**Background**

Drivers, motorcyclists and cyclists need to correct tyre pressure at home or at the roadside, without electricity. The same households inflate balls and air beds. We want a foot air pump that lives in the car boot and shows the pressure while it is used.

**Goals**

- Working pressure 4 bar. Parts under pressure must survive 6 bar.
- Sweep at least 140 ml a stroke, so that topping up a car tyre stays a short job.
- Need no more than 400 N of foot force at 4 bar. The pedal must bear 400 N anywhere in its travel.
- Return the pedal unaided and stay closed when stowed.
- Show bar and psi, to at least 6 bar, and let the user mark the wanted pressure.
- Reach a valve 500 mm away.
- Last 50,000 strokes.

**Constraints**

- Folded, without its hose: at most 330 x 100 x 90 mm. Complete: at most 1.1 kg.
- Car and motorcycle valves: 7.7 mm stem, 0.305 inch x 32 thread. Dunlop bicycle valves: the same body thread. Also balls that take a 2 mm needle, and air-bed openings of 5 to 7.5 mm. The needle needs a storage place.
- Wet outdoor use; storage from -20 to 60 °C.
- 200,000 a year, at a factory cost of at most 7 dollars, adapters included.
- We are a car accessory maker with moulding, machining, press, welding, painting and assembly shops. Regular suppliers offer castings, forgings, extrusions, blow mouldings, rubber, springs, fasteners, plating, textiles, electronics and instruments.

**Design reasoning**

## How much air one foot can press

The folded length of 330 mm leaves room for a pedal centred about 250 mm behind its hinge. I put the crosshead pin, where the lever pushes the piston rod, at 99.5 mm. The ratio is 2.51.

- Foot force: 400 N x 2.51 / 0.4 MPa allows 2,510 mm² of piston, a 56 mm bore without friction.
- Volume: 140 ml over the 79.5 mm stroke needs at least a 47.4 mm bore.

A 52 mm bore lies between. It sweeps 2,124 mm² x 79.5 mm = 169 ml. At 4 bar the piston takes 850 N. Even at the lever's worst angle that is 850 x 99.5 / 250 = 338 N with the foot square on the pedal, or about 345 N with the return spring.

The leverage rises toward the bottom, where the piston force acts only about 67 mm from the hinge. There 400 N makes 400 x 250 / 67 = 1,490 N, or 7 bar. That is my load case for the frame and pressure parts, although the rating is 4 bar.

## One rocking barrel

| Choice | Taken | Alternative | Why it loses |
|---|---|---|---|
| Cylinders | one, 52 mm | two of 37 mm, same area | a second barrel, piston and valve set, against a 7 dollar target |
| Barrel mounting | rocks on a pin | fixed, with a connecting rod | the crosshead pin rises 45 mm, so a fixed barrel needs a link and another pivot |
| Air outlet | through the rod | at the closed end | that end lies under the pedal, and so would hose and gauge |
| Lever arms | 2 mm channels | flat bars | a flat 2 mm web reaches 390 MPa at the pin; 4 mm bars add about 80 g |

The barrel rocks about 10 degrees. Cap and piston guide the rod. The crosshead pin stays above the line from hinge to barrel pin, so the linkage cannot lock over centre.

## Thin bars for a standing foot

Both arms are S355 channels, 15.5 mm deep with 6.5 mm flanges. At the crosshead pin the knee makes them about 17 mm deep. With 400 N on the pedal the bending stress there is 400 x 167 / 2 / 170 mm³ = 196 MPa. Thrust from the hinge adds about 735 / 35 mm² = 21 MPa, against a yield of 355.

The rails are 13.5 mm channels in 1.5 mm steel. Their flanges clear the arms by 0.5 mm a side. Three identical 6 mm cross rods tie them together: one is the hinge, one anchors the spring and one closes the rear.

The barrel's flat end, 0.8 mm thick, would see about 430 MPa at 7 bar if nothing backed it. A flanged 2 mm bracket supports it, carries the barrel pin and stops the arms. The piston then still has 1.5 mm to the barrel's end.

## Air out through the rod, and kept there

The piston's O-ring floats in a groove 6.5 mm wide. Going up, it leaves its cone and lets air past. Going down, the air wedges it against the cone and the bore. A 6 mm ball in the piston is the outlet valve, so the gauge holds its reading between strokes.

The rod therefore stays at tyre pressure. At 4 bar, 0.4 x 726 mm² = 290 N tries to push head and piston off it. A bead rolled into each spigot holds them. The rod is 32 x 0.8 mm aluminium tube, about 45 g lighter than the same tube in steel.

## A return spring 7 mm above the floor

The hinge axis is only 7.4 mm above the floor, so the spring's coils must be small. Two coils of 2.2 mm wire, 12 mm outside, sit on the hinge rod and work side by side. They give 1.05 Nm with the pedal up, against about 0.19 Nm of moving weight, and 2.1 Nm pressed.

Each coil then carries 1,050 Nmm / 1.045 mm³ = 1,005 MPa, or about 1,210 with its curvature. The wire's strength is 1,920 MPa. A single coil doing all the work would reach 2,010 MPa before curvature.

A wire latch on the far rail hooks over the arm for storage.

## One grip for every valve

The chuck squeezes a rubber bush round a 7.7 mm stem. A thumb lever's cam pushes the plunger 1.5 mm, and the plunger's pin opens the valve core. The cam passes a 4.19 mm high point and rests on a 4.00 mm flat, so it stays locked.

Each adapter has the same 7.7 mm stem: a clip for Dunlop valves, a cone for air beds and a needle for balls. The cone carries a ring that stores the needle.

## What 200,000 a year allows

This volume pays for dies and moulds, which the cost target favours over machining.

| Pieces | Material | Process and what it asks |
|---|---|---|
| Rails, arms, pedal plate | S355, 1.5 and 2 mm | pressed, powder coated; one thickness each, low flanges |
| Bracket | S355, 2 mm | blanked and folded; painted after welding |
| Barrel | DC01, 0.8 mm | deep drawn; round bottom corner, flared rim |
| Cross rods, pins | C10C | cold headed, zinc plated; small upsets |
| Return and clip springs | spring steel | wire formed, phosphated |
| Valve spring, relief spring | stainless 304 | coiled |
| Latch | C10C wire, 3 mm | formed, zinc plated; eye closed on the rail |
| Piston rod | 6061-T4 tube | sawn, lead-ins turned; beads rolled after fitting |
| Head, thumb lever | PA6-GF30 | moulded; cored to even walls |
| Piston, plunger, valve bridge | acetal | moulded; gates kept off sealing faces |
| Cap, gauge case, tread, marker | PP | moulded; sloping snap beads, stakes |
| Dial, gauge hand; lens | ABS; PC | moulded; the dial's sunk scales and figures filled with black paint |
| Cone | HDPE | moulded, needle ring drilled |
| Chuck body | zinc | die cast; bore and slots open one way |
| Shoes; bush, clip seat | EPDM; NBR | pressed rubber |
| Clip jaws | DC01, 0.8 mm | pressed, yellow zinc |
| Ferrules, nipple, needle | brass | cut tube, headed, turned |

Bought: gauge movement, braided 6 x 10 mm hose rated 10 bar, O-rings, valve ball, rubber relief ball, screws and small rivets. A catalogue movement avoids developing an instrument.

## Closing the frame last

1. Weld the pedal plate to the arms and the bracket to the barrel, then paint. Stake the tread.
2. Build piston, lens and gauge. Snap the lens in last.
3. Join head, rod, cap and piston, enter the barrel and snap the cap on.
4. Crimp the hose before the gauge covers its barb. Lay the relief ball and its spring in the head; the gauge closes them in.
5. Pin the head to the arms and slide the spring in along them. A fixture keeps it wound.
6. Add the far rail with its latch, the cross rods, the near rail and the barrel pin. Rivet the ends and push on the shoes.
7. Close the chuck round its plunger. Pack the adapters.

## Check against the brief

| Target | Verdict |
|---|---|
| 4 bar working, 6 bar survival | to be tested; barrel hoop stress at 6 bar is 0.6 x 52 / 1.6 = 20 MPa, but head and crimps need proof |
| 140 ml swept | met, 169 ml; delivery is less, through dead space and ring float |
| 400 N at 4 bar | about 345 N before friction; the 55 N left for friction is to be tested |
| Pedal bears 400 N | to be tested; the arms reach about 217 MPa, the nylon yoke is unproven, and its stress under 1,490 N must be worked out first, for warm, damp nylon |
| Pedal returns | to be tested with the greased ring; 1.05 against 0.19 Nm of weight |
| Stays closed | met by the latch: its 3 mm wire holds 2.1 Nm / 205 mm = 10 N, hooked 5.5 mm deep behind the arm's flange |
| Gauge to 6 bar, with a mark | met: scales to 7 bar and 100 psi and a red marker; bare marks would not tell bar from psi, so figures 3.2 mm high and both units stand beside them |
| 500 mm reach | met, hose about 580 mm |
| 50,000 strokes | to be tested, the return spring first |
| 330 x 100 x 90 mm | met, 295 x 88 x 81 mm |
| 1.1 kg | met, about 925 g |
| Valves and adapters | stems of 7.7 mm, a 2 mm needle and a cone from 4.2 to 8.2 mm fit; sealing to be tested |
| Needle storage | met, ring on the cone |
| Wet use, -20 to 60 °C | open: bore and return spring need better protection, then the pump is to be tested |
| 7 dollars | not costed, so open until pieces, bought parts and assembly are added up before release; one cylinder, a drawn barrel, a snapped cap and a bought movement serve it |

Without a relief valve, a hard tread could pass the rating. With the piston blocked, the arms start to yield at roughly 650 N on the pedal. So a relief valve stands on the air pipe in the head, at the cost of a ball and a spring. The 5 mm rubber ball closes a seat of 9.8 mm², and the gauge case holds its spring down with 4.7 N. It opens at 4.7 / 9.8 = 0.48 MPa, or 4.8 bar. At 6 bar the ball has lifted 1.3 mm, and the hole under it passes 5.3 mm² x 0.7 x 198 m/s = 0.73 l/s of pressed air. A hard stroke of 0.3 s brings 169 ml / 0.3 s = 0.56 l/s. The pedal then gives way at 0.6 x 2,124 x 99.5 / 250 = 507 N or less, before friction.

Weak spots still open, to be mended before release:
- The coils can sag to about 0.5 mm above the floor. Feet under the rails' front ends must lift them.
- The latch frees only at the very end of the pedal's travel. The arm drops 205 mm x sin 1.5° = 5.4 mm there, so the 5.5 mm hook clears it only because it rises as it swings out, and must become shorter.
- The bore is bare steel under grease, and the spring is only phosphated. Both need a coating that withstands wet use.
- The piston meets the cap without a buffer. A rubber ring on the cap's sleeve should take the blow.
- The bracket can be welded on upside down, so its fixture must prevent that.

The peak pressure with the valve is to be tested by a hard tread with the hose shut off, also after hot storage, when the rubber ball may stick to its seat. The release waits for that test.

design.py (build123d, millimetres) builds the pieces and their assembly, and ends with product, the parts list, where each made piece names the folder of its shop programs. Its other words: bodies: what moves as one, the first standing still; joins: how the copies of a body hold; joints: a tree, each at 0 in the pose drawn; after: joints that move first; holds_by: the pair that keeps a setting, or hand, or load; loose: taken away before the rest moves; stops: copies that meet at the end of a range; loops: pins that close a linkage; followers: pushed along until they touch; springs: their two ends; cables: drawn only; order: each copy with the way it comes from, and how far; show: about six seconds of the product at work; slack: loose by nature, but captive; beside: lies by the product; yearly: how many are made in a year; spec: the ratings, loads, sizes and flows of such a product; turn: leaves its place by turning. Part 1 of 2:

FILE: design.py
from math import acos, asin, atan2, cos, degrees, hypot, radians, sin, sqrt, tan

from build123d import *


# Frame. Rails and arms are laid out from the hinge: x to the rear, y up.
RAIL_Y, RAIL_T, RAIL_DEPTH, RAIL_FLANGE = 40.5, 1.5, 13.5, 4.5  # RAIL_Y and ARM_Y: outer faces of the webs
RAIL_RISE, RAIL_FALL, RAIL_FRONT, RAIL_REAR, RAIL_NOSE, HUMP_R = 8.5, -27, 224.5, 64, 5, 45
ARM_Y, ARM_T, ARM_DEPTH, ARM_FLANGE, ARM_NOSE = 35.5, 2, 15.5, 6.5, 14
ARM_RISE, ARM_FRONT, ARM_END, KNEE_OUTSIDE, KNEE_INSIDE = 35, 106, 268, 35, 60
ARM_RELIEF = 7  # the flanges start this far behind the hinge, so that the spring's coils run up to the webs
FLANGE_BEND = 0.8  # the flanges' inside radius, in thicknesses
PIN_D, PIN_HOLE, TENON_D, TENON_HOLE, LATCH_HOLE = 6, 6.3, 4, 4.3, 5
ROD_HEAD_D, ROD_HEAD_H, PIN_HEAD_D, PIN_HEAD_H, PIN_BORE = 7, 1.2, 9.5, 1.5, 4.4
PEDAL_X, TREAD_L, TREAD_W, TREAD_T, TREAD_RIBS, RIB_PITCH = 249.5, 52, 86, 2, 15, 3
PLATE_L, PLATE_W, PLATE_T, PLATE_R = 47, 81, 2, 4
STUD_D, STUD_HOLE, STUD_GRID, STUD_HEAD = 3, 3.2, (30, 46, 2, 2), (5.5, 1.2)
SHOE_W, SHOE_GRIP, SOLE_T = 9, 11, 2
PRESSED, RAISED = -1.5, 48  # pedal angles from the latched pose
SPRING_WIRE, COIL_R, COIL_PITCH, COIL_TURNS, LOOP_R, TOE_R, LEG_SLANT, SPRING_FREE = 2.2, 4.9, 2.35, 11, 4.5, 5, 10, 97
LATCH_WIRE, EYE_R, EYE_WRAP, LATCH_LEAN, HOOK_R, HOOK_DEPTH, LATCH_SWING = 3, 5, 298, 12, 3, 5.5, 124

# Cylinder, along its axis from the foot of the crosshead pin.
BORE, BARREL_T, BARREL_L, BARREL_CORNER, FLARE_R, FLARE = 52, 0.8, 113, 3, 4, 1
HEAD_PIN_UP, BARREL_PIN_DOWN, BARREL_PIN_BACK = 13, 6, 11
BRACKET_T, BRACKET_R, BRACKET_TOP, BRACKET_FOOT, FLANGE_H, FLANGE_Y, EAR_L = 2, 2, 14.6, -17, 10, 31, 19
CAP_D, CAP_SKIRT, CAP_NOSE, NOSE_D, CAP_FLUTES = 61, 15.5, 8, 41, 12
CAP_SEAT, CAP_BEAD, CAP_MOUTH = 5, 0.8, 56.8
ROD_D, ROD_T = 32, 0.8
LEAD_IN_L, LEAD_IN = 1.5, 0.5
SPIGOT_L, SPIGOT_HOLLOW, BEAD_AT, BEAD_DEPTH, SEAL_STEP, SEAL_AT, KEEPER_AT = 20, 23, 6.5, 1, 14.7, 16, 19.5
PISTON_L, PISTON_GAP, RING_ID, RING_CORD, RING_FLOAT, LAND = 12, 3.3, 46, 3.5, 3, 3
GROOVE_D, RAMP_L, RAMP_ANGLE, SLOT_W = 44, 4.5, 20, 5
BALL_D, BALL_LIFT, SEAT_APEX, TOWER_D, TOWER_BORE, TOWER_TOP = 6, 2.5, -12.25, 14, 10, 4
VALVE_SPRING_D, VALVE_WIRE, VALVE_FREE = 4.2, 0.3, 10
BRIDGE_L, BRIDGE_W, BRIDGE_T, PEG_D, PEG_PITCH, PEG_HEAD = 18, 5.4, 1.5, 1.8, 12, (3.2, 0.7)
YOKE_FRONT, YOKE_BACK, YOKE_TOP, YOKE_Y, LUG_Y, LUG_R, LUG_ROOT = 4, 13, 23, 28.7, 22, 6.5, 2
YOKE_WALL = 2.8
BODY_FRONT, BODY_Y, BODY_TOP, BODY_FOOT, AIR_Z, DRAFT = -46, 13.5, 4, -9.5, -5.5, 1
BARB_D, BARB_ROOT, BARB_L, BARB_CREST, BARB_BORE, BARB_CONE = 7, 6.4, 11, 7.1, 2.8, 1.2  # for hose of 6 mm bore
HOSE_D, HOSE_BORE, HOSE_END_L, FERRULE_D, FERRULE_L, FERRULE_T, CRIMP = 10, 6, 13, 11.5, 10, 0.3, 0.7
RELIEF_X, RELIEF_SEAT, RELIEF_BALL, RELIEF_LIFT, RELIEF_BORE, RELIEF_BOSS = -16, -3.5, 5, 1.5, 6.6, 11  # RELIEF_SEAT: the apex of its cone
RELIEF_SPRING_D, RELIEF_WIRE, RELIEF_FREE = 5.4, 0.5, 13.3  # five working turns: 4.7 N as fitted, for 4.8 bar

# Gauge, from the underside of its movement. Its stem plugs into an O-ring in the head, and two screws hold it, always the same way round.
GAUGE_X, GAUGE_Z, GAUGE_TURN = -32.5, 11, -10
PORT_D, PORT_L, PORT_BOSS, SOCKET_D, GLAND_D, GLAND_DEPTH, SCREW_Y, SCREW_SEAT = 6, 9, 13.6, 12, 9.2, 2.7, 8, 4.5
CASE_D, CASE_WALL, CASE_TOP, DIAL_Z, DIAL_T, LENS_TOP, LENS_T = 50, 1.5, 16.5, 7.5, 1.2, 15, 1.5
LENS_BEAD, LEDGE_R = 0.8, 21
SCALE_ZERO, SCALE_SWEEP, MARKER_AT, MARKER_PIN, ARBOR_D, HAND_Z = -45, 270, 127, 3, 1.5, 1.7
DIAL_D, LENS_D, MARKER_HUB, MARKER_LIFT, HAND_L, HAND_TAIL, HAND_T = 45, 46.8, 9, 0.8, 17, 5, 1.2
DIAL_SCREWS = [(12, 4), (12, -4)]
# The dial's figures have up to seven strokes: a to f run clockwise from the top, and g lies across the middle.
FIGURE_H, FIGURE_W, FIGURE_PITCH, FIGURE_LINE = 2.7, 1.3, 2.4, 0.5
STROKES = {"a": (0, 2), "b": (1, 1), "c": (1, -1), "d": (0, -2), "e": (-1, -1), "f": (-1, 1), "g": (0, 0)}
FIGURES = {"0": "abcdef", "1": "bc", "2": "abdeg", "3": "abcdg", "4": "bcfg", "5": "acdfg", "6": "acdefg", "7": "abc", "8": "abcdefg",
           "b": "cdefg", "a": "abcdeg", "r": "eg", "p": "abefg", "s": "acdfg", "i": "ef"}

# Chuck, from its lever pin: y to the mouth, x to the hose. STEM_D and STEM_PITCH: Schrader valve, 0.305 inch x 32.
STEM_D, STEM_PITCH = 7.7, 0.794
CHUCK_D, CHUCK_BORE, CHUCK_BACK, CHUCK_MOUTH, CHUCK_LIP, CHUCK_FLATS, INLET_Y, INLET_X = 14, 11, -3.5, 19.5, 1.2, 13, 6, 9.3
CAM_PIN, LEVER_BACK = 2.5, -9
CAM_LOW, CAM_HIGH, CAM_W, HUB_R, SQUEEZE = 2.5, 4, 4.4, 2.4, 1.8
PLUNGER_D, PLUNGER_FACE, PLUNGER_WELL, BUSH_STEP, BUSH_RIB, BUSH_BORE = 10.7, 9.5, 5.6, 13.5, 1, 6

# Clip adapter. Each jaw runs along x from the pivot, its back on y = 0.
JAW_T, JAW_R, JAW_RIM, JAW_OPEN, JAW_SWING, CLIP_PIN, EAR_R = 0.8, 0.6, 3, 35, 60.7, 3, 4.5
NIPPLE_JAW = dict(width=18, pivot=7.5, ear=15.2, tip=-21, end=34)
FORK_JAW = dict(width=16, pivot=9.5, ear=19, tip=-25, end=34)
NIPPLE_X, NIPPLE_L, NIPPLE_SHANK, NIPPLE_BORE, NIPPLE_BEAD = -16, 9, 5, 3, (7, 1)
FORK_SLOT, FORK_LEAD = 8.1, 0.8  # passes a Dunlop valve's body, 0.305 inch x 32
HANDLE_HOLE, FORK_EYE, FORK_RIB, FORK_RIB_X = 7, 6, (20, 2, 0.6), 4
CLIP_WIRE, CLIP_COIL_R, CLIP_PITCH, CLIP_TURNS, CLIP_LEG, CLIP_FREE = 1.5, 3.75, 1.6, 7, 18, 23
CONE_L, CONE_D, HOLDER_AT, HOLDER_TURN, HOLDER_L = 36, 8.2, (-11.5, -11.5), -18, 6
NEEDLE_D, NEEDLE_WALL, NEEDLE_L, NEEDLE_NECK, NEEDLE_COLLAR, NEEDLE_STEM, STEM_RELIEF = 2, 0.3, 30, 4.5, 2, 7, 6.6
NEEDLE_VENT, NEEDLE_VENT_Z, NECK_L, NECK_BEAD_D, NECK_BEAD_L, HOLDER_BORE, HOLDER_MOUTH = 0.8, -27, 6.2, 5.5, 0.8, 4.6, 3.8

GATE_FLAT = 0.6  # on lens and plunger: it keeps the gate's stub off the bore


def polar(start, angle, along, across=0):
    c, s = cos(radians(angle)), sin(radians(angle))
    return start[0] + along * c - across * s, start[1] + along * s + across * c


def heading(a, b):
    return degrees(atan2(b[1] - a[1], b[0] - a[0]))


ORIGIN = (0, 0)
HINGE_Z = -polar(ORIGIN, RAIL_RISE, -RAIL_NOSE, -RAIL_DEPTH / 2)[1]
HUMP, CRANK = polar(ORIGIN, RAIL_RISE, RAIL_FRONT), polar(ORIGIN, ARM_RISE, ARM_FRONT)
SPRING_ROD, LATCH_AT = polar(ORIGIN, RAIL_RISE, 47), polar(ORIGIN, RAIL_RISE, 207)
BARREL_PIN, REAR_ROD = polar(HUMP, RAIL_FALL, 15.5), polar(HUMP, RAIL_FALL, 34)
SHOE_AT = polar(HUMP, RAIL_FALL, RAIL_REAR - SHOE_GRIP)
CROSSHEAD = polar(ORIGIN, ARM_RISE, 99.5, -2)
ARM_TOP = CRANK[1] + ARM_DEPTH / 2
RAIL_HOLES = [(ORIGIN, TENON_HOLE), (SPRING_ROD, TENON_HOLE), (REAR_ROD, TENON_HOLE), (LATCH_AT, LATCH_HOLE), (BARREL_PIN, PIN_HOLE)]
ARM_HOLES = [(ORIGIN, PIN_HOLE), (CROSSHEAD, PIN_HOLE)]
CASE_SCREWS = [polar(ORIGIN, -GAUGE_TURN, 0, y) for y in (SCREW_Y, -SCREW_Y)]


def cylinder_at(lift):
    """The cylinder's tilt, and its length from pin to pin along its axis, with the pedal lifted so far."""
    x, z = polar(ORIGIN, lift, *CROSSHEAD)
    span, offset = hypot(BARREL_PIN[0] - x, BARREL_PIN[1] - z), HEAD_PIN_UP + BARREL_PIN_DOWN
    return -heading((x, z), BARREL_PIN) - degrees(asin(offset / span)), sqrt(span**2 - offset**2)


TILT, PIN_SPAN = cylinder_at(0)
LIFT_STROKE, PRESS_STROKE = cylinder_at(RAISED)[1] - PIN_SPAN, PIN_SPAN - cylinder_at(PRESSED)[1]
BARREL_END = PIN_SPAN - BARREL_PIN_BACK
BARREL_RIM = BARREL_END - BARREL_L
FLARE_AT = BARREL_L - sqrt((FLARE_R + BARREL_T) ** 2 - (FLARE_R - FLARE) ** 2)
PISTON_X = BARREL_END - BARREL_T - PISTON_GAP - PISTON_L
ROD_X = YOKE_BACK + 0.5
ROD_L = PISTON_X - ROD_X
CAP_X = BARREL_RIM - CAP_SEAT
CAP_SLEEVE = PISTON_X - LIFT_STROKE - CAP_X + 0.15  # its end stops the raised piston
LUG_FOOT = HEAD_PIN_UP - LUG_R
BARB_X = BODY_FRONT - BARB_CONE
BALL_X = SEAT_APEX + BALL_D / sqrt(2)
VALVE_SPRING_X = BALL_X + sqrt((BALL_D / 2) ** 2 - (VALVE_SPRING_D / 2 - VALVE_WIRE) ** 2)
VALVE_FITTED = TOWER_TOP - 1.5 - VALVE_SPRING_X
RELIEF_Z = RELIEF_SEAT + RELIEF_BALL / sqrt(2)
RELIEF_SPRING_Z = RELIEF_Z + sqrt((RELIEF_BALL / 2) ** 2 - (RELIEF_SPRING_D / 2 - RELIEF_WIRE) ** 2)
RELIEF_FITTED = GAUGE_Z - CASE_WALL - RELIEF_SPRING_Z
PLUNGER_TIP = BUSH_STEP + 0.2  # just short of the core of a valve that is pushed home


def outline(corners):
    """A face from corners (x, y) or (x, y, radius)."""
    with BuildSketch() as sketch:
        Polygon(*[c[:2] for c in corners], align=None)
        for x, y, radius in (c for c in corners if len(c) == 3):
            fillet(sketch.vertices().sort_by_distance((x, y, 0))[0], radius)
    return sketch.sketch


def turned(corners, axis=Axis.X):
    """A round body from corners (x, radius) about X, or (radius, z) about Z."""
    with BuildPart() as body:
        with BuildSketch(Plane.XZ):
            add(outline(corners))
        revolve(axis=axis)
    return body.part


def bent_wire(d, start, ahead, toward, moves):
    """Wire formed by moves ("FEED", length), ("TURN", angle) and ("BEND", angle, radius[, pitch])."""
    at, ahead, toward = Vector(start), Vector(ahead), Vector(toward)
    with BuildPart() as wire:
        for word, size, *rest in moves:
            if word == "TURN":
                toward = toward.rotate(Axis((0, 0, 0), ahead), size)
                continue
            with BuildSketch(Plane(at, x_dir=toward, z_dir=ahead)):
                Circle(d / 2)
            path = Edge.make_line(at, at + ahead * size)
            if word == "BEND":
                radius, pitch = (*rest, 0)[:2]
                normal = ahead.cross(toward)
                path = Edge.make_helix(abs(pitch), abs(pitch) * size / 360, radius, lefthand=pitch < 0) if pitch else Edge.make_circle(radius, end_angle=size, start_angle=0)
                path = Plane(at + toward * radius, x_dir=-toward, z_dir=normal if pitch >= 0 else -normal) * path
                halves = int(size // 180) + 1
                path = Wire([path.trim(k / halves, (k + 1) / halves) for k in range(halves)])
                ahead, toward = (v.rotate(Axis((0, 0, 0), normal), size) for v in (ahead, toward))
            sweep(path=path, is_frenet=True)
            at = path @ 1
    return wire.part


# ---- Frame
def bar_corner(corner, before, after, across):
    """Where the edges of a cranked bar meet, so far across from its middle line."""
    return polar(corner, (before + after) / 2, 0, across / cos(radians(before - after) / 2))


def rail_edges(grow=0, past=0):
    """The rail from the side, grown all along its edges, and running on past its ends."""
    half = RAIL_DEPTH / 2 + grow
    return [polar(ORIGIN, RAIL_RISE, -RAIL_NOSE - past, -half), (*bar_corner(HUMP, RAIL_RISE, RAIL_FALL, -half), HUMP_R - grow),
            polar(HUMP, RAIL_FALL, RAIL_REAR + past, -half), polar(HUMP, RAIL_FALL, RAIL_REAR + past, half),
            (*bar_corner(HUMP, RAIL_RISE, RAIL_FALL, half), HUMP_R + grow), polar(ORIGIN, RAIL_RISE, -RAIL_NOSE - past, half)]


def arm_edges(grow=0, past=0):
    """The arm likewise. It tapers from the knee to the hinge."""
    half, nose = ARM_DEPTH / 2 + grow, ARM_NOSE / 2 + grow
    return [polar(ORIGIN, ARM_RISE, -ARM_NOSE / 2 - past, -nose), (*bar_corner(CRANK, ARM_RISE, 0, -half), KNEE_INSIDE - grow),
            (ARM_END + past, CRANK[1] - half), (ARM_END + past, CRANK[1] + half),
            (*bar_corner(CRANK, ARM_RISE, 0, half), KNEE_OUTSIDE + grow), polar(ORIGIN, ARM_RISE, -ARM_NOSE / 2 - past, nose)]


def bar_form(edges, t, height, inside=False):
    """The solid that the outside, or the inside, of a pressed channel lies on. The web's outer face is z = 0."""
    skin = t if inside else 0
    with BuildPart() as form:
        with BuildSketch(Plane.XY.offset(skin)):
            add(outline(edges(-skin, 15 - skin)))
        extrude(amount=height - skin)
        fillet(form.edges().group_by(Axis.Z)[0], (FLANGE_BEND + 1) * t - skin)
    return form.part


def pressed_bar(edges, t, flange, ends, holes):
    """A channel with both flanges turned inward, the lower one. ends: what is trimmed away."""
    with BuildPart() as bar:
        add(bar_form(edges, t, flange))
        add(bar_form(edges, t, flange, inside=True), mode=Mode.SUBTRACT)
        with BuildSketch():
            add([outline(end) for end in ends])
            for at, d in holes:
                with Locations(at):
                    Circle(d / 2)
        extrude(amount=flange, mode=Mode.SUBTRACT)
    return bar.part


def make_far_rail():
    half = RAIL_DEPTH / 2
    front = [(-RAIL_NOSE, -half - 1), (-RAIL_NOSE, 1, 3), (-RAIL_NOSE - 4, half - 2, 1), (-RAIL_NOSE - 4, half + 1), (-30, half + 1), (-30, -half - 1)]
    rear = [(RAIL_REAR, -half - 1), (RAIL_REAR + 30, -half - 1), (RAIL_REAR + 30, half + 1), (RAIL_REAR, half + 1)]
    ends = [[(*polar(ORIGIN, RAIL_RISE, x, y), *r) for x, y, *r in front], [polar(HUMP, RAIL_FALL, *c) for c in rear]]
    return pressed_bar(rail_edges, RAIL_T, RAIL_FLANGE, ends, RAIL_HOLES)


def make_rail():
    return mirror(make_far_rail(), Plane.XY)


def make_far_arm():
    r, foot = ARM_NOSE / 2, ARM_TOP - ARM_DEPTH
    front = [(ARM_RELIEF, -r - 1), (ARM_RELIEF, 2.5 - r, 2), (-r, 2.5 - r, 4), (-r, r - 2.5, 4), (ARM_RELIEF, r - 2.5, 2), (ARM_RELIEF, r + 1), (-30, r + 1), (-30, -r - 1)]
    rear = [(ARM_END - 12, foot - 1), (ARM_END + 30, foot - 1), (ARM_END + 30, ARM_TOP + 1), (ARM_END, ARM_TOP + 1), (ARM_END, ARM_TOP - 4, 2), (ARM_END - 12, foot + 2.5, 1)]
    return pressed_bar(arm_edges, ARM_T, ARM_FLANGE, [[(*polar(ORIGIN, ARM_RISE, x, y), *r) for x, y, *r in front], rear], ARM_HOLES)


def make_arm():
    return mirror(make_far_arm(), Plane.XY)


def make_pedal_plate():
    with BuildPart() as plate:
        with BuildSketch():
            RectangleRounded(PLATE_L, PLATE_W, PLATE_R)
            with GridLocations(*STUD_GRID):
                Circle(STUD_HOLE / 2, mode=Mode.SUBTRACT)
        extrude(amount=PLATE_T)
    return plate.part


def stud(d, length, head, staked):
    """A plastic stud, from z = length down through a plate. Its end is heat staked into a head under z = 0."""
    r, h = head[0] / 2, head[1]
    spare = h * (r / (d / 2 - 0.1)) ** 2
    tip = [(r, 0), (r, -h), (0, -h)] if staked else [(d / 2 - 0.15, -spare), (0, -spare)]
    return turned([(0, length), (d / 2, length), (d / 2 - 0.05, 0), *tip], Axis.Z)


def make_tread(staked=True):
    with BuildPart() as tread:
        with BuildSketch():
            RectangleRounded(TREAD_L, TREAD_W, 6)
        extrude(amount=PLATE_T + TREAD_T, taper=2)
        fillet(tread.edges().group_by(Axis.Z)[-1], 1.2)
        with BuildSketch():
            RectangleRounded(PLATE_L + 0.8, PLATE_W + 0.8, PLATE_R)
        extrude(amount=PLATE_T, taper=2, mode=Mode.SUBTRACT)
        with BuildSketch(Plane.XY.offset(PLATE_T + TREAD_T)):
            with GridLocations(RIB_PITCH, 0, TREAD_RIBS, 1):
                Rectangle(1.6, TREAD_W - 10)
        extrude(amount=0.5, taper=30)
        with GridLocations(*STUD_GRID):  # heat-staked studs
            add(stud(STUD_D, PLATE_T, STUD_HEAD, staked))
    return tread.part


def make_cross_rod():
    """Shouldered between the rails, and riveted over outside them."""
    shoulder = RAIL_Y - RAIL_T
    half = [(PIN_D / 2, shoulder, 0.3), (TENON_D / 2, shoulder), (TENON_D / 2, RAIL_Y), (ROD_HEAD_D / 2, RAIL_Y),
            (ROD_HEAD_D / 2, RAIL_Y + ROD_HEAD_H, 1), (1.8, RAIL_Y + ROD_HEAD_H), (0, RAIL_Y + 0.4)]
    return turned(half + [(r, -z, *corner) for r, z, *corner in half[::-1]], Axis.Z)


def tubular_pin(grip):
    """A semi-tubular rivet, its tail rolled over."""
    top, end = grip / 2, -grip / 2 - PIN_HEAD_H
    return turned([(0, top + PIN_HEAD_H), (PIN_HEAD_D / 2, top + PIN_HEAD_H, 1), (PIN_HEAD_D / 2, top), (PIN_D / 2, top), (PIN_D / 2, -top),
                   (PIN_HEAD_D / 2, -top), (PIN_HEAD_D / 2, end, 1.2), (PIN_BORE / 2, end, 1), (PIN_BORE / 2, 1 - top), (0, 1 - top)], Axis.Z)


def make_crosshead_pin():
    return tubular_pin(2 * ARM_Y)


def make_barrel_pin():
    return tubular_pin(2 * RAIL_Y)


def make_shoe():
    """Built along the rail's rear leg, from the mouth of its socket."""
    height, top = SHOE_AT[1] + HINGE_Z, RAIL_DEPTH / 2 + 2.5
    toe = (0, -height / cos(radians(RAIL_FALL)))
    heel = polar(toe, -RAIL_FALL, 25)
    with BuildPart() as shoe:
        with BuildSketch():
            add(outline([(*toe, 1), (*heel, 2), (*polar(heel, 90 - RAIL_FALL, 9), 4), (SHOE_GRIP + 3, top, 4), (0, top)]))
        extrude(amount=SHOE_W / 2, both=True)
        fillet(shoe.edges().filter_by(Plane.XY).filter_by(lambda e: e.center().X > 0.1), 0.8)
        with BuildSketch(), Locations(Location(polar(toe, -RAIL_FALL, 13, SOLE_T / 2), -RAIL_FALL)):
            RectangleRounded(22, SOLE_T, 0.5)
        extrude(amount=SHOE_W / 2 + 0.4, both=True)
        Box(2 * SHOE_GRIP, RAIL_DEPTH - 0.8, RAIL_FLANGE - 0.6, mode=Mode.SUBTRACT)  # stretched over the rail
    return shoe.part

def return_spring_path():
    """Double torsion spring: a hook under each arm, two coils on the hinge rod, and a loop over the spring rod.
    The outer legs slant inward, to pass the arms' lower flanges."""
    heel, knee = arm_edges()[:2]
    hook, over = polar(heel, heading(heel, knee), 53, -SPRING_WIRE / 2 - 0.1), (PIN_D + SPRING_WIRE) / 2
    outer = heading(ORIGIN, hook) - degrees(asin(COIL_R / hypot(*hook)))
    inner = RAIL_RISE + degrees(asin((COIL_R + over) / hypot(*SPRING_ROD)))
    wrap, tip, slant = 360 * COIL_TURNS + 180 + inner - outer, ARM_Y, radians(LEG_SLANT)
    outer_leg = (sqrt(hypot(*hook) ** 2 - COIL_R**2) - 1 - TOE_R * (1 + 2 * sin(slant))) / cos(slant)
    inner_leg = sqrt(hypot(*SPRING_ROD) ** 2 - (COIL_R + over) ** 2)
    toe = tip - LOOP_R - COIL_PITCH * wrap / 360 + outer_leg * sin(slant) - TOE_R * (2 * cos(slant) - 1)
    leg = [("FEED", toe), ("BEND", 90 + LEG_SLANT, TOE_R), ("FEED", outer_leg), ("TURN", 180), ("BEND", LEG_SLANT, TOE_R), ("FEED", 1)]
    moves = [*leg, ("TURN", 90), ("BEND", wrap, COIL_R, -COIL_PITCH), ("FEED", inner_leg),
             ("TURN", 180), ("BEND", 40, over), ("FEED", 1), ("TURN", 90), ("BEND", 180, LOOP_R), ("FEED", 1), ("TURN", -90), ("BEND", 40, over),
             ("FEED", inner_leg), ("TURN", 180), ("BEND", wrap, COIL_R, COIL_PITCH), ("TURN", -90), *leg[::-1]]
    return SPRING_WIRE, (hook[0], -tip, hook[1]), (0, 1, 0), (-cos(radians(outer)), 0, -sin(radians(outer))), moves


def make_return_spring():
    return bent_wire(*return_spring_path())


EYE_Y, EYE_Z = RAIL_Y - 2, LATCH_AT[1] + 5.3

def latch_path(wrap=EYE_WRAP):
    """From the eye through the far rail, up, across the arm and square down behind it. The origin is the eye's middle.
    The eye is bent through wrap; whatever that leaves of it stays straight."""
    rest, lean = radians(EYE_WRAP - wrap) * EYE_R, radians(LATCH_LEAN)
    y, z = polar(ORIGIN, LATCH_LEAN - wrap, EYE_R, -rest)
    ahead, toward = polar(ORIGIN, LATCH_LEAN - wrap, 0, 1), polar(ORIGIN, LATCH_LEAN - wrap, -1)
    leg = (ARM_TOP + LATCH_WIRE / 2 - EYE_Z - HOOK_R - (EYE_R - HOOK_R) * sin(lean)) / cos(lean)
    across = EYE_Y + (EYE_R - HOOK_R) * cos(lean) - leg * sin(lean) - (ARM_Y - ARM_FLANGE + 0.2)
    moves = [("BEND", wrap, EYE_R), ("FEED", leg), ("BEND", 90 - LATCH_LEAN, HOOK_R), ("FEED", across), ("BEND", 90, HOOK_R), ("FEED", HOOK_DEPTH + LATCH_WIRE / 2 - HOOK_R)]
    return LATCH_WIRE, (0, y, z), (0, *ahead), (0, *toward), [("FEED", rest), *moves] if rest else moves


def make_latch():
    """Its eye is closed once it is threaded through the rail."""
    return bent_wire(*latch_path())


# ---- Cylinder
def make_barrel():
    """A drawn cup, closed at z = 0. The cap snaps over its flared rim."""
    outside = BORE / 2 + BARREL_T
    centre = (outside + FLARE_R, FLARE_AT)
    with BuildPart() as barrel:
        with BuildSketch(Plane.XZ):
            with BuildLine():
                outer = FilletPolyline((0, 0), (outside, 0), (outside, FLARE_AT), radius=BARREL_CORNER + BARREL_T)
                inner = FilletPolyline((0, BARREL_T), (BORE / 2, BARREL_T), (BORE / 2, FLARE_AT), radius=BARREL_CORNER)
                flares = [CenterArc(centre, r, 180, -degrees(acos((FLARE_R - FLARE) / r))) for r in (FLARE_R, FLARE_R + BARREL_T)]
                Line(flares[0] @ 1, flares[1] @ 1)
                Line(outer @ 0, inner @ 0)
            make_face()
        revolve(axis=Axis.Z)
    return barrel.part


def channel(width, height, t, r):
    """A U section, its back on y = 0."""
    w = width / 2
    return outline([(-w, height), (-w, 0, r + t), (w, 0, r + t), (w, height), (w - t, height), (w - t, t, r), (t - w, t, r), (t - w, height)])


def rib(length, width, height):
    """The shape that an emboss pushes out: its top has these sizes, and its walls lie at 45 degrees."""
    with BuildPart() as form:
        with BuildSketch():
            RectangleRounded(length + 2 * height, width + 2 * height, 0.8 + height)
        extrude(amount=height, taper=45)
    return form.part


BRACKET_BEND = BRACKET_T + BRACKET_R
EAR_OUTLINE = [(0, BRACKET_FOOT + BRACKET_BEND), (EAR_L, BRACKET_FOOT + BRACKET_BEND, 6), (EAR_L, BRACKET_TOP - BRACKET_BEND, 6), (0, BRACKET_TOP - BRACKET_BEND)]


def make_bracket():
    """A flanged tray that backs the barrel's end. Its ears carry the barrel pin, and the arms land on its upper flange right above it."""
    with BuildPart() as bracket:
        with BuildSketch(Plane.XY.rotated((0, 0, -90))):
            add(channel(2 * ARM_Y, EAR_L, BRACKET_T, BRACKET_R))
        extrude(amount=EAR_L, both=True)
        with BuildSketch(Plane.XZ):
            add(outline(EAR_OUTLINE))
            with Locations((BARREL_PIN_BACK, -BARREL_PIN_DOWN)):
                Circle(PIN_HOLE / 2, mode=Mode.SUBTRACT)
        extrude(amount=RAIL_Y, both=True, mode=Mode.INTERSECT)
        with BuildSketch(Plane.ZX), Locations(((BRACKET_TOP + BRACKET_FOOT) / 2, 0)):
            add(channel(BRACKET_TOP - BRACKET_FOOT, FLANGE_H, BRACKET_T, BRACKET_R))
        extrude(amount=FLANGE_Y, both=True)
    return bracket.part


def make_cap():
    """Its front wall ends at x = 0. The barrel's rim seats on a step, and a bead snaps behind its flare. The bead stands well away
    from that wall and has a 40 degree back, so that the skirt can open to strip it from the core."""
    rim, nose, guide, groove = CAP_D / 2, NOSE_D / 2, ROD_D / 2 + 0.25, BORE / 2 + BARREL_T + FLARE + 0.15
    skirt = [(CAP_SKIRT, CAP_MOUTH / 2), (CAP_SEAT + 2.8, groove - CAP_BEAD), (CAP_SEAT + 2.15, groove - CAP_BEAD), (CAP_SEAT + 1.2, groove),
             (CAP_SEAT, groove), (CAP_SEAT, groove - CAP_BEAD), (0, groove - CAP_BEAD - 0.1, 0.6)]
    with BuildPart() as cap:
        add(turned([(-CAP_NOSE, guide), (-CAP_NOSE, nose - 0.2, 1.5), (-2.4, nose, 0.5), (-2.4, rim - 0.3, 3), (CAP_SKIRT, rim, 0.5), *skirt,
                    (0, nose + 0.2, 0.6), (CAP_SLEEVE, nose - 0.1), (CAP_SLEEVE, nose - 1.7),
                    (2.4 - CAP_NOSE, nose - 2.2), (2.4 - CAP_NOSE, guide)]))
        with BuildSketch(Plane.YZ.offset(CAP_SLEEVE)):  # guide ribs
            with PolarLocations(guide + 1.8, 6):
                Rectangle(3, 1.2)
        extrude(amount=-CAP_SLEEVE - CAP_NOSE + 2.4, taper=-0.55)
        with BuildSketch(Plane.YZ.offset(-CAP_NOSE)):  # air vents
            with PolarLocations(guide, 6, start_angle=30):
                Circle(1.5)
        extrude(amount=2.4, mode=Mode.SUBTRACT)
        with BuildSketch(Plane.YZ.offset(-2.4)):
            with PolarLocations(rim + 0.5, CAP_FLUTES, start_angle=15):
                Rectangle(3.4, 6)
        extrude(amount=CAP_SKIRT + 2.4, taper=DRAFT, mode=Mode.SUBTRACT)
    return cap.part


def bead(at, r):
    return [(at - 2, r), (at - 0.7, r - BEAD_DEPTH), (at + 0.7, r - BEAD_DEPTH), (at + 2, r)]


def make_rod(rolled=True):
    """A bright tube that carries the air. Each end has a lead-in for its O-ring, and two beads:
    one is rolled into the spigot, and one keeps the O-ring on its step."""
    r, bore = ROD_D / 2, ROD_D / 2 - ROD_T
    beads = (BEAD_AT, KEEPER_AT, ROD_L - KEEPER_AT, ROD_L - BEAD_AT) if rolled else ()
    outer, inner = ([corner for at in beads for corner in bead(at, v)] for v in (r, bore))
    return turned([(0, r), *outer, (ROD_L, r), (ROD_L, bore + LEAD_IN), (ROD_L - LEAD_IN_L, bore), *inner[::-1], (LEAD_IN_L, bore), (0, bore + LEAD_IN)])


def spigot():
    """Corners of the plug in the rod's end, with a groove for the bead and a step for an O-ring 27 x 2.
    The step is open to the tip, so that it is moulded without a seam; the air presses the ring against its shoulder."""
    bore = ROD_D / 2 - ROD_T
    r, root, groove = bore - 0.05, bore - 1.6, bead(BEAD_AT, bore)[1:3]
    return [(0, r), (BEAD_AT - 1.95, r), *groove, (BEAD_AT + 1.95, r), (SEAL_STEP, r), (SEAL_STEP, root),
            (SPIGOT_L - 0.8, root - 0.05), (SPIGOT_L, root - 0.4), (SPIGOT_L, SPIGOT_HOLLOW / 2 + 0.3)]


def make_piston(staked=True):
    """Going down, the greased ring meets the cone in its groove and the air wedges it home. Going up, it slips off the cone, runs light
    and lets air in through two slots. The outlet ball sits in the tower."""
    face, floor, edge = -PISTON_L, LAND - PISTON_L, BORE / 2 - 0.25
    wall, root = -LAND - RING_CORD - RING_FLOAT, GROOVE_D / 2
    groove = [(wall - 0.15, edge - 0.2), (wall, root), (-LAND - RAMP_L, root), (-LAND, root + RAMP_L * tan(radians(RAMP_ANGLE))), (0.15 - LAND, edge)]
    with BuildPart() as piston:
        add(turned([*spigot(), (floor, SPIGOT_HOLLOW / 2, 1), (floor, TOWER_D / 2 + 0.2), (TOWER_TOP, TOWER_D / 2), (TOWER_TOP, TOWER_BORE / 2),
                    (floor, TOWER_BORE / 2 - 0.2), (floor, floor - SEAT_APEX), (SEAT_APEX + 1.75, 1.75), (face, 1.75), (face, 14), (-LAND, 14.2, 1), (-LAND, 19.8, 1),
                    (face, 20), (face, edge - 1.2), (face + 1, edge - 0.2), *groove, (-0.5, edge, 0.5), (0, ROD_D / 2)]))
        with BuildSketch(Plane.YZ.offset(floor)):  # ball guides
            with PolarLocations(BALL_D / 2 + 1.3, 3):
                Rectangle(2, 1.4)
        extrude(amount=8, taper=0.6)
        with Locations(*[(TOWER_TOP + BRIDGE_T, y, 0) for y in (PEG_PITCH / 2, -PEG_PITCH / 2)]):
            add(stud(PEG_D, BRIDGE_T, PEG_HEAD, staked), rotation=(0, -90, 0))
        with Locations((face, 0, RING_ID / 2), (face, 0, -RING_ID / 2)):
            Box(2 * (PISTON_L - LAND - RAMP_L), SLOT_W, 8, mode=Mode.SUBTRACT)
        with Locations((0, 0, edge), (0, 0, -edge)):
            Box(2 * LAND, SLOT_W, 1.6, mode=Mode.SUBTRACT)
    return piston.part


def make_valve_bridge():
    """Staked across the tower on two pegs. It seats the spring, and its post stops the ball."""
    post, seat = TOWER_TOP - BALL_X - BALL_D / 2 - BALL_LIFT, VALVE_SPRING_D / 2 + 0.2
    with BuildPart() as bridge:
        with BuildSketch():
            SlotOverall(BRIDGE_L, BRIDGE_W, rotation=90)
            with GridLocations(0, PEG_PITCH, 1, 2):
                Circle(PEG_D / 2 + 0.08, mode=Mode.SUBTRACT)
        extrude(amount=BRIDGE_T)
        add(turned([(0, 0), (seat, 0), (seat - 0.05, -1.5), (1.5, -1.5), (1.3, -post), (0, -post)], Axis.Z))
    return bridge.part


def barb(x):
    """Corners of a barb that carries the hose from x onward. A cone and a radius blend it into its shoulder.
    The hose seals on the seamless nose, from the crest to the tip; the ridge behind it only grips."""
    r, root = BARB_D / 2, BARB_ROOT / 2
    return [(x - BARB_CONE, root + BARB_CONE), (x, root, 1.5), (x + 3, root), (x + 3.1, r), (x + BARB_CREST - 0.1, root), (x + BARB_CREST, r), (x + BARB_L, r - 0.7), (x + BARB_L, 0)]


def make_head():
    """The yoke on the crosshead pin, with the rod's spigot behind it and the gauge port and hose barb in front."""
    middle, thick, tip = (YOKE_FRONT + YOKE_BACK) / 2, YOKE_BACK - YOKE_FRONT, BARB_X - BARB_L
    deck, port, gland, bore = GAUGE_Z - CASE_WALL, PORT_D / 2 + 0.15, GLAND_D / 2, RELIEF_BORE / 2
    with BuildPart() as head:
        with BuildSketch():  # yoke
            half = [(YOKE_BACK, YOKE_Y), (-LUG_R - 1, YOKE_Y), (-LUG_R - 1, LUG_Y), (YOKE_FRONT, LUG_Y, LUG_ROOT)]
            add(outline(half + [(x, -y, *r) for x, y, *r in half[::-1]]))
        extrude(amount=YOKE_TOP, taper=0.6)
        with BuildSketch(Plane.XZ):
            add(outline([(0, 0), (YOKE_BACK, 0), (YOKE_BACK, YOKE_TOP, 1.5), (-LUG_R, YOKE_TOP, 9), (-LUG_R, LUG_FOOT, 6), (0.3, LUG_FOOT)]))
        extrude(amount=YOKE_Y, both=True, mode=Mode.INTERSECT)
        with BuildSketch(Plane.XZ.offset(-YOKE_Y)):  # cored to a closed box, with a web right behind the pin
            for low, high in ((YOKE_WALL, HEAD_PIN_UP - 1.5), (HEAD_PIN_UP + 1.5, YOKE_TOP - YOKE_WALL)):
                with Locations((middle, (low + high) / 2)):
                    RectangleRounded(thick - 2 * YOKE_WALL, high - low, 1.2)
        cells = extrude(amount=YOKE_Y - 1.5, taper=0.6, mode=Mode.SUBTRACT)
        with BuildSketch(Plane.XZ.offset(-YOKE_Y)):  # the lugs are cored round the pin's eye
            add(outline([(2.6, YOKE_WALL + 0.3, 1), (middle, YOKE_WALL + 0.3), (middle, HEAD_PIN_UP - 3), (5, HEAD_PIN_UP - 3, 1), (2.6, HEAD_PIN_UP - 5.3, 1)]))
            add(outline([(0, YOKE_TOP - 3.1, 0.5), (5, HEAD_PIN_UP + 3, 1), (middle, HEAD_PIN_UP + 3), (middle, YOKE_TOP - 3.1)]))
        pockets = extrude(amount=YOKE_Y - LUG_Y - YOKE_WALL, taper=DRAFT, mode=Mode.SUBTRACT)
        add([cells.mirror(Plane.XZ), pockets.mirror(Plane.XZ)], mode=Mode.SUBTRACT)
        with Locations(Location((0, 0, HEAD_PIN_UP), (90, 0, 0))):
            Cylinder(PIN_HOLE / 2, 2 * YOKE_Y, mode=Mode.SUBTRACT)
        for amount in (BODY_TOP - AIR_Z, BODY_FOOT - AIR_Z):  # trough under the gauge
            with BuildSketch(Plane.XY.offset(AIR_Z)):
                add(outline([(BODY_FRONT, BODY_Y, 4), (BODY_FRONT, -BODY_Y, 4), (YOKE_FRONT + 1.5, -BODY_Y), (YOKE_FRONT + 1.5, BODY_Y)]))
            extrude(amount=amount, taper=DRAFT)
        with BuildSketch():  # gussets in its corners with the yoke
            Polygon((YOKE_FRONT - 5, 1 - BODY_Y), (YOKE_FRONT + 1, -BODY_Y - 5), (YOKE_FRONT + 1, BODY_Y + 5), (YOKE_FRONT - 5, BODY_Y - 1), align=None)
        extrude(amount=BODY_TOP, taper=DRAFT)
        with BuildSketch(Plane.XY.offset(BODY_TOP)), Locations(((BODY_FRONT + YOKE_FRONT) / 2 + 1, 0)):
            RectangleRounded(YOKE_FRONT - BODY_FRONT - 2.6, 2 * BODY_Y - 4.6, 2)
        extrude(amount=AIR_Z - BODY_TOP, taper=DRAFT, mode=Mode.SUBTRACT)
        with Locations(Location((0, 0, AIR_Z), (0, 0, 180))):  # air pipe and barb
            add(turned([(-YOKE_FRONT - 1, 0), (-YOKE_FRONT - 1, BARB_ROOT / 2 + BARB_CONE), *barb(-BARB_X)]))
        with Locations((ROD_X, 0, 0)):  # hub and spigot
            add(turned([(-thick - 0.5, 0), (0.3 - thick, 14), (-2, 14), (-1.9, ROD_D / 2), (0, ROD_D / 2), *spigot(), (SPIGOT_L, 0)]))
            add(turned([(SPIGOT_L, 0), spigot()[-1], (2.5 - thick, SPIGOT_HOLLOW / 2, 1), (2.5 - thick, 0)]), mode=Mode.SUBTRACT)
        with BuildSketch(Plane.XY.offset(AIR_Z - 1)), Locations((GAUGE_X, 0)):  # the gauge's seat
            Circle(PORT_BOSS / 2 + 0.3)
            SlotCenterToCenter(2 * SCREW_Y, 10.2, rotation=90)
        extrude(amount=deck - AIR_Z + 1, taper=DRAFT)
        with Locations((GAUGE_X, 0, 0)):  # its port, with a gland for an O-ring 6 x 2
            add(turned([(0, deck), (gland + 0.3, deck), (gland, deck - 0.5), (gland, deck - GLAND_DEPTH), (port, deck - GLAND_DEPTH),
                        (port - 0.15, AIR_Z - 2), (0, AIR_Z - 2)], Axis.Z), mode=Mode.SUBTRACT)
        with Locations((GAUGE_X, SCREW_Y, 0), (GAUGE_X, -SCREW_Y, 0)):  # its screws go in from below
            add(turned([(0, deck), (1.7, deck), (1.65, SCREW_SEAT), (3.05, SCREW_SEAT), (3.25, BODY_FOOT), (0, BODY_FOOT)], Axis.Z), mode=Mode.SUBTRACT)
        with Locations((RELIEF_X, 0, 0)):  # the relief valve stands on the air pipe, and blows off under the gauge case
            add(turned([(0, AIR_Z - 1), (RELIEF_BOSS / 2, AIR_Z - 1), (RELIEF_BOSS / 2 - 0.25, deck - 1.5), (0, deck - 1.5)], Axis.Z))
            add(turned([(0, deck), (bore + 0.1, deck), (bore, RELIEF_SEAT + bore), (1.4, RELIEF_SEAT + 1.4), (1.3, AIR_Z), (0, AIR_Z)], Axis.Z), mode=Mode.SUBTRACT)
        with Locations((0, 0, AIR_Z)):
            add(turned([(tip, 0), (tip, BARB_BORE / 2), (GAUGE_X, BARB_BORE / 2 - 0.25), (GAUGE_X, 1.8), (middle, 2.3), (middle, 0)]), mode=Mode.SUBTRACT)
    return head.part


def waist(r):
    """Where ferrule and hose are crimped down between the barb's ridges."""
    return [(2.5, r), (3.7, r - CRIMP), (6.8, r - CRIMP), (8, r)]


def make_ferrule():
    outer, inner = ([(0, r), *waist(r), (FERRULE_L, r)] for r in (FERRULE_D / 2, FERRULE_D / 2 - FERRULE_T))
    return turned(outer + inner[::-1])


# ---- Gauge
def make_case():
    """Six ribs carry the dial's rim under the lens. The bead over the lens has a 45 degree back, to strip from the core."""
    out, inside, hole = CASE_D / 2, CASE_D / 2 - CASE_WALL, PORT_D / 2 + 0.2
    lip = [(inside - 0.1, CASE_TOP), (inside - LENS_BEAD, LENS_TOP + 0.4), (inside - LENS_BEAD, LENS_TOP), (inside, LENS_TOP - LENS_BEAD)]
    with BuildPart() as case:
        add(turned([(hole, -CASE_WALL), (out - 0.5, -CASE_WALL, 3), (out, CASE_TOP, 0.8), *lip, (inside - 0.3, 0, 1.2), (hole, 0)], Axis.Z))
        with BuildSketch(Plane.XY.offset(DIAL_Z)):
            with PolarLocations(LEDGE_R + 1.3, 6, start_angle=30):
                Rectangle(2.6, 0.9)
        extrude(amount=-DIAL_Z - 0.1, taper=-0.6)
        with Locations(*CASE_SCREWS):
            Hole(1.7)
        tip = RELIEF_Z + RELIEF_BALL / 2 + RELIEF_LIFT - GAUGE_Z
        with Locations(polar(ORIGIN, -GAUGE_TURN, RELIEF_X - GAUGE_X)):  # a post that centres the relief spring and stops the ball
            add(turned([(0, -1), (1.7, -1), (1.5, tip), (0, tip)], Axis.Z))
    return case.part


def dial_strokes(flat):
    """Where the flat, or the upright, strokes of the dial's figures and units lie. The reader stands behind the pedal."""
    psi = [(str(v), SCALE_ZERO - SCALE_SWEEP * v / 100) for v in range(0, 101, 20)]
    bar = [(str(v), SCALE_ZERO - SCALE_SWEEP * v / 6.895) for v in range(8)]
    words = [*[(word, polar(ORIGIN, angle, 19.5), angle - 90) for word, angle in psi], *[(word, polar(ORIGIN, angle, 7.6), 90) for word, angle in bar],
             ("psi", (17.8, 0), 90), ("bar", (7.6, 0), 90)]
    return [Location(polar(at, turn, (k - (len(word) - 1) / 2) * FIGURE_PITCH + x * FIGURE_W / 2, y * FIGURE_H / 4), turn)
            for word, at, turn in words for k, sign in enumerate(word) for x, y in [STROKES[s] for s in FIGURES[sign]] if (x == 0) == flat]


def make_dial():
    """Outer scale 0 to 100 psi by 5, inner scale 0 to 7 bar."""
    with BuildPart() as dial:
        Cylinder(DIAL_D / 2, DIAL_T, align=(Align.CENTER, Align.CENTER, Align.MIN))
        Hole(1.5)
        with Locations(*DIAL_SCREWS):
            Hole(1.2)
        with BuildSketch(Plane.XY.offset(DIAL_T)):
            for radius, sweep_angle, marks in ((15.5, SCALE_SWEEP, ((11, 2), (21, 1.2))), (12.5, SCALE_SWEEP * 7 / 6.895, ((8, -2.5), (15, -1.5)))):
                SlotArc(Edge.make_circle(radius, start_angle=SCALE_ZERO - sweep_angle, end_angle=SCALE_ZERO), 0.6)
                for count, length in marks:
                    with PolarLocations(radius + length / 2, count, SCALE_ZERO, -sweep_angle, endpoint=True):
                        Rectangle(abs(length), 0.5)
            for flat, size in ((True, (FIGURE_W + FIGURE_LINE, FIGURE_LINE)), (False, (FIGURE_LINE, FIGURE_H / 2 + FIGURE_LINE))):
                with Locations(*dial_strokes(flat)):
                    Rectangle(*size)
        extrude(amount=-0.25, mode=Mode.SUBTRACT)
    return dial.part


def make_gauge_hand():
    with BuildPart() as hand:
        with BuildSketch():
            Polygon((-HAND_TAIL, -1), (HAND_L, -0.55), (HAND_L, 0.55), (-HAND_TAIL, 1), align=None)  # a blunt tip
        extrude(amount=HAND_T)
        Cylinder(2, 1.5, align=(Align.CENTER, Align.CENTER, Align.MIN))
        Hole(ARBOR_D / 2 + 0.06)
    return hand.part

def make_lens():
    """Its skirt stands on the dial's rim, and the case's bead snaps over its chamfered edge."""
    r, foot, edge = LENS_D / 2, DIAL_Z + DIAL_T, LENS_BEAD - 0.1
    with BuildPart() as lens:
        add(turned([(MARKER_PIN / 2, LENS_TOP), (r - edge, LENS_TOP), (r, LENS_TOP - edge), (r - 0.25, foot), (r - 1.7, foot),
                    (r - 2, LENS_TOP - LENS_T, 0.5), (MARKER_PIN / 2, LENS_TOP - LENS_T)], Axis.Z))
        with BuildSketch(Plane.XY.offset(LENS_TOP)), Locations((r, 0)):  # the gate's flat, under the case's bead
            Rectangle(2 * GATE_FLAT, LENS_D)
        extrude(amount=foot - LENS_TOP, taper=-0.6, mode=Mode.SUBTRACT)
    return lens.part


def make_marker(staked=True):
    """The red pointer, set by finger. Its pin is heat staked under the lens, and squeezes an O-ring 4 x 1 that holds it."""
    pin, under = MARKER_PIN / 2 - 0.1, -LENS_T - MARKER_LIFT
    tip = [(pin + 0.8, under), (pin + 0.8, under - 0.6), (0, under - 0.6)] if staked else [(pin - 0.1, under - 1.6), (0, under - 1.6)]
    with BuildPart() as marker:
        with BuildSketch():
            Circle(MARKER_HUB / 2)
            Polygon((0, -2), (18, -0.4), (18, 0.4), (0, 2), align=None)
        extrude(amount=1.2)
        add(turned([(0, 2.2), (MARKER_HUB / 2 - 0.3, 2.2, 0.6), (MARKER_HUB / 2, 1.2), (pin, 0), (pin, under), *tip], Axis.Z))
    return marker.part


# ---- Chuck
def make_chuck_body():
    """A shell, slotted on one side for the lever and on the other for the plunger's hose neck."""
    r, bore, lip = CHUCK_D / 2, CHUCK_BORE / 2, CHUCK_MOUTH - CHUCK_LIP
    with BuildPart() as body:
        add(turned([(CHUCK_BACK, 0), (CHUCK_BACK, r, 0.4), (CHUCK_MOUTH, r, 1.5), (CHUCK_MOUTH, 0)]), rotation=(0, 0, 90))
        add(turned([(CHUCK_BACK, 0), (CHUCK_BACK, bore + 0.25), (lip, bore - 0.15, 0.4), (lip, STEM_D / 2 + 0.35), (CHUCK_MOUTH, STEM_D / 2 + 0.3), (CHUCK_MOUTH, 0)]),
            rotation=(0, 0, 90), mode=Mode.SUBTRACT)
        with BuildSketch(Plane.XZ.offset(-CAM_HIGH)), Locations((-r, 0)):  # the locked lever stops on this slot's floor
            Rectangle(r, CAM_W + 0.5)
        extrude(amount=CAM_HIGH - CHUCK_BACK, taper=-2, mode=Mode.SUBTRACT)
        with BuildSketch(Plane.YZ):
            neck, end = BARB_ROOT / 2 + 0.15, INLET_Y + SQUEEZE + BARB_ROOT / 2
            add(outline([(CHUCK_BACK, -neck - 0.4), (end, 0.1 - neck, neck - 0.2), (end, neck - 0.1, neck - 0.2), (CHUCK_BACK, neck + 0.4)]))
        extrude(amount=r, mode=Mode.SUBTRACT)
        with Locations((0, 0, CHUCK_FLATS / 2 + 1), (0, 0, -CHUCK_FLATS / 2 - 1)):
            Cylinder(CAM_PIN, 2, mode=Mode.SUBTRACT)
        Hole(CAM_PIN / 2 + 0.05)
    return body.part


def make_thumb_lever():
    """Open, it lies along the hose. A quarter turn takes the cam over its corner onto the locking flat."""
    with BuildPart() as lever:
        with BuildSketch():
            add(outline([(CAM_LOW, CAM_LOW, 2.4), (-CAM_HIGH, CAM_LOW, 1.5), (-CAM_HIGH, LEVER_BACK, 1.5), (4, LEVER_BACK, 3), (24, -4), (24, -1.6),
                         (CHUCK_D / 2 + 1, CHUCK_BACK), (1, CHUCK_BACK, 0.4), (1, -2.4), (CAM_LOW, -1, 1)]))
        extrude(amount=CAM_W / 2, both=True)
        with BuildSketch(), Locations((28.5, -2.8)):
            Rectangle(12, 2.6)
        extrude(amount=6, both=True, taper=DRAFT)
        fillet(lever.edges().filter_by(Axis.Y).filter_by(lambda e: abs(e.center().Z) > 5), 1.5)
        with BuildSketch(), Locations((5.6, CHUCK_BACK - 1.25)):  # open, it stops on the shell's rim
            Rectangle(4, 2.5)
        extrude(amount=5, both=True, taper=DRAFT)
        Cylinder(HUB_R, CHUCK_BORE - 1.2)
        Hole(CAM_PIN / 2 + 0.1)
    return lever.part

def make_plunger():
    """It carries the hose and slides in the shell. Air runs from its barb into the well round its pin, so no rubber lies across the way.
    Its face squeezes the bush and seals on it, and its pin opens the valve core."""
    r, well, floor, neck = PLUNGER_D / 2, PLUNGER_WELL / 2, CAM_LOW + 2, BARB_ROOT / 2
    with BuildPart() as plunger:
        add(turned([(CAM_LOW, 0), (CAM_LOW, r, 0.2), (PLUNGER_FACE, r), (PLUNGER_FACE, well), (floor, well - 0.15), (floor, 1.1), (PLUNGER_TIP, 0.9, 0.4), (PLUNGER_TIP, 0)]),
            rotation=(0, 0, 90))
        with Locations((0, INLET_Y, 0)):
            add(turned([(well + 0.2, 0), (well + 0.2, neck), (CHUCK_D / 2 + 0.3, neck), (CHUCK_D / 2 + 0.3, neck + BARB_CONE), *barb(INLET_X)]))
            add(turned([(1.5, 0), (1.5, BARB_BORE / 2 - 0.2), (INLET_X + BARB_L, BARB_BORE / 2), (INLET_X + BARB_L, 0)]), mode=Mode.SUBTRACT)
        with Locations((-r, INLET_Y, 0)):  # the gate's flat
            Box(2 * GATE_FLAT, PLUNGER_FACE, PLUNGER_D, mode=Mode.SUBTRACT)
    return plunger.part


def make_bush():
    """A Schrader stem stops on the rib inside. Squeezed, the sleeve grips the stem, and the room behind the rib takes the spare rubber."""
    back, front, bore = PLUNGER_FACE - 0.2, CHUCK_MOUTH - CHUCK_LIP, STEM_D / 2 + 0.05
    rib = [(bore, BUSH_STEP), (BUSH_BORE / 2, BUSH_STEP), (BUSH_BORE / 2, BUSH_STEP - BUSH_RIB + 0.3), (bore, BUSH_STEP - BUSH_RIB)]
    return turned([(bore, back), (CHUCK_BORE / 2 - 0.05, back), (CHUCK_BORE / 2 - 0.18, front, 0.5), (bore, front, 0.5), *rib], Axis.Z)


# ---- Adapters
def jaw_side(width, pivot, ear, tip, end):
    """A jaw's flange from the side, with its ear."""
    return [(tip, 0), (tip, JAW_RIM), (-10, JAW_RIM, 1), (0.5, ear, EAR_R), (8, JAW_RIM, 1), (end - width / 2, JAW_RIM, 1), (end - width / 2, 0)]


def jaw(width, pivot, ear, tip, end):
    flat = width / 2 - JAW_T - JAW_R
    with BuildPart() as piece:
        with BuildSketch(Plane.ZY.offset(-tip)):
            add(channel(width, 2 * pivot, JAW_T, JAW_R))
        extrude(amount=tip - end)
        with BuildSketch():
            add(outline(jaw_side(width, pivot, ear, tip, end)))
            with Locations((0, pivot)):
                Circle(CLIP_PIN / 2 + 0.1, mode=Mode.SUBTRACT)
        extrude(amount=width, both=True, mode=Mode.INTERSECT)
        with BuildSketch(Plane.XZ), Locations((end - width / 2, 0)):
            SlotOverall(width, 2 * flat)
        extrude(amount=-JAW_T)
    return piece.part


def make_nipple_jaw():
    with BuildPart() as piece:
        add(jaw(**NIPPLE_JAW))
        with BuildSketch(Plane.XZ):
            with Locations((NIPPLE_X, 0)):
                Circle(NIPPLE_SHANK / 2 + 0.1)
            with Locations((NIPPLE_JAW["end"] - 7, 0)):
                Circle(HANDLE_HOLE / 2)
        extrude(amount=-JAW_T, mode=Mode.SUBTRACT)
    return piece.part


FORK_MOUTH = [(x, side * y) for side in (1, -1) for x, y in ((0, FORK_SLOT / 2 + FORK_LEAD), (3 * FORK_LEAD, FORK_SLOT / 2 - FORK_LEAD / 2))[::side]]


def make_fork_jaw():
    """Its fork hooks behind the nut of a Dunlop valve."""
    with BuildPart() as piece:
        add(jaw(**FORK_JAW))
        with BuildSketch(Plane.XZ):
            with Locations((FORK_JAW["tip"], 0)):
                SlotOverall(2 * (NIPPLE_X - FORK_JAW["tip"]) + FORK_SLOT, FORK_SLOT)
                add(outline(FORK_MOUTH))
            with Locations((FORK_JAW["end"] - 7, 0)):
                Circle(FORK_EYE / 2)
        extrude(amount=-JAW_T, mode=Mode.SUBTRACT)
        for y, mode in ((0, Mode.ADD), (JAW_T, Mode.SUBTRACT)):
            with Locations(Location((FORK_RIB_X, y, 0), (90, 0, 0))):
                add(rib(*FORK_RIB), mode=mode)
    return piece.part


def make_nipple():
    """A Schrader stem for the chuck, rolled over inside the jaw."""
    bead_d, bead_h = NIPPLE_BEAD
    return turned([(2, NIPPLE_L), (STEM_D / 2 - 0.5, NIPPLE_L), (STEM_D / 2, NIPPLE_L - 0.5), (STEM_D / 2, 0), (NIPPLE_SHANK / 2, 0), (NIPPLE_SHANK / 2, -JAW_T), (bead_d / 2, -JAW_T),
                   (bead_d / 2, -JAW_T - bead_h, 0.5), (NIPPLE_BORE / 2, -JAW_T - bead_h), (NIPPLE_BORE / 2, 2), (2, 2)], Axis.Z)


def make_clip_seat():
    """The rubber that seals on the valve's tip."""
    bead_d, bead_h = NIPPLE_BEAD
    return turned([(bead_d / 2 - 0.1, 0), (4.8, 0), (4.8, 2), (3.2, 4, 0.5), (2.2, 4), (1.3, 3), (1.3, bead_h), (bead_d / 2 - 0.1, bead_h)], Axis.Z)
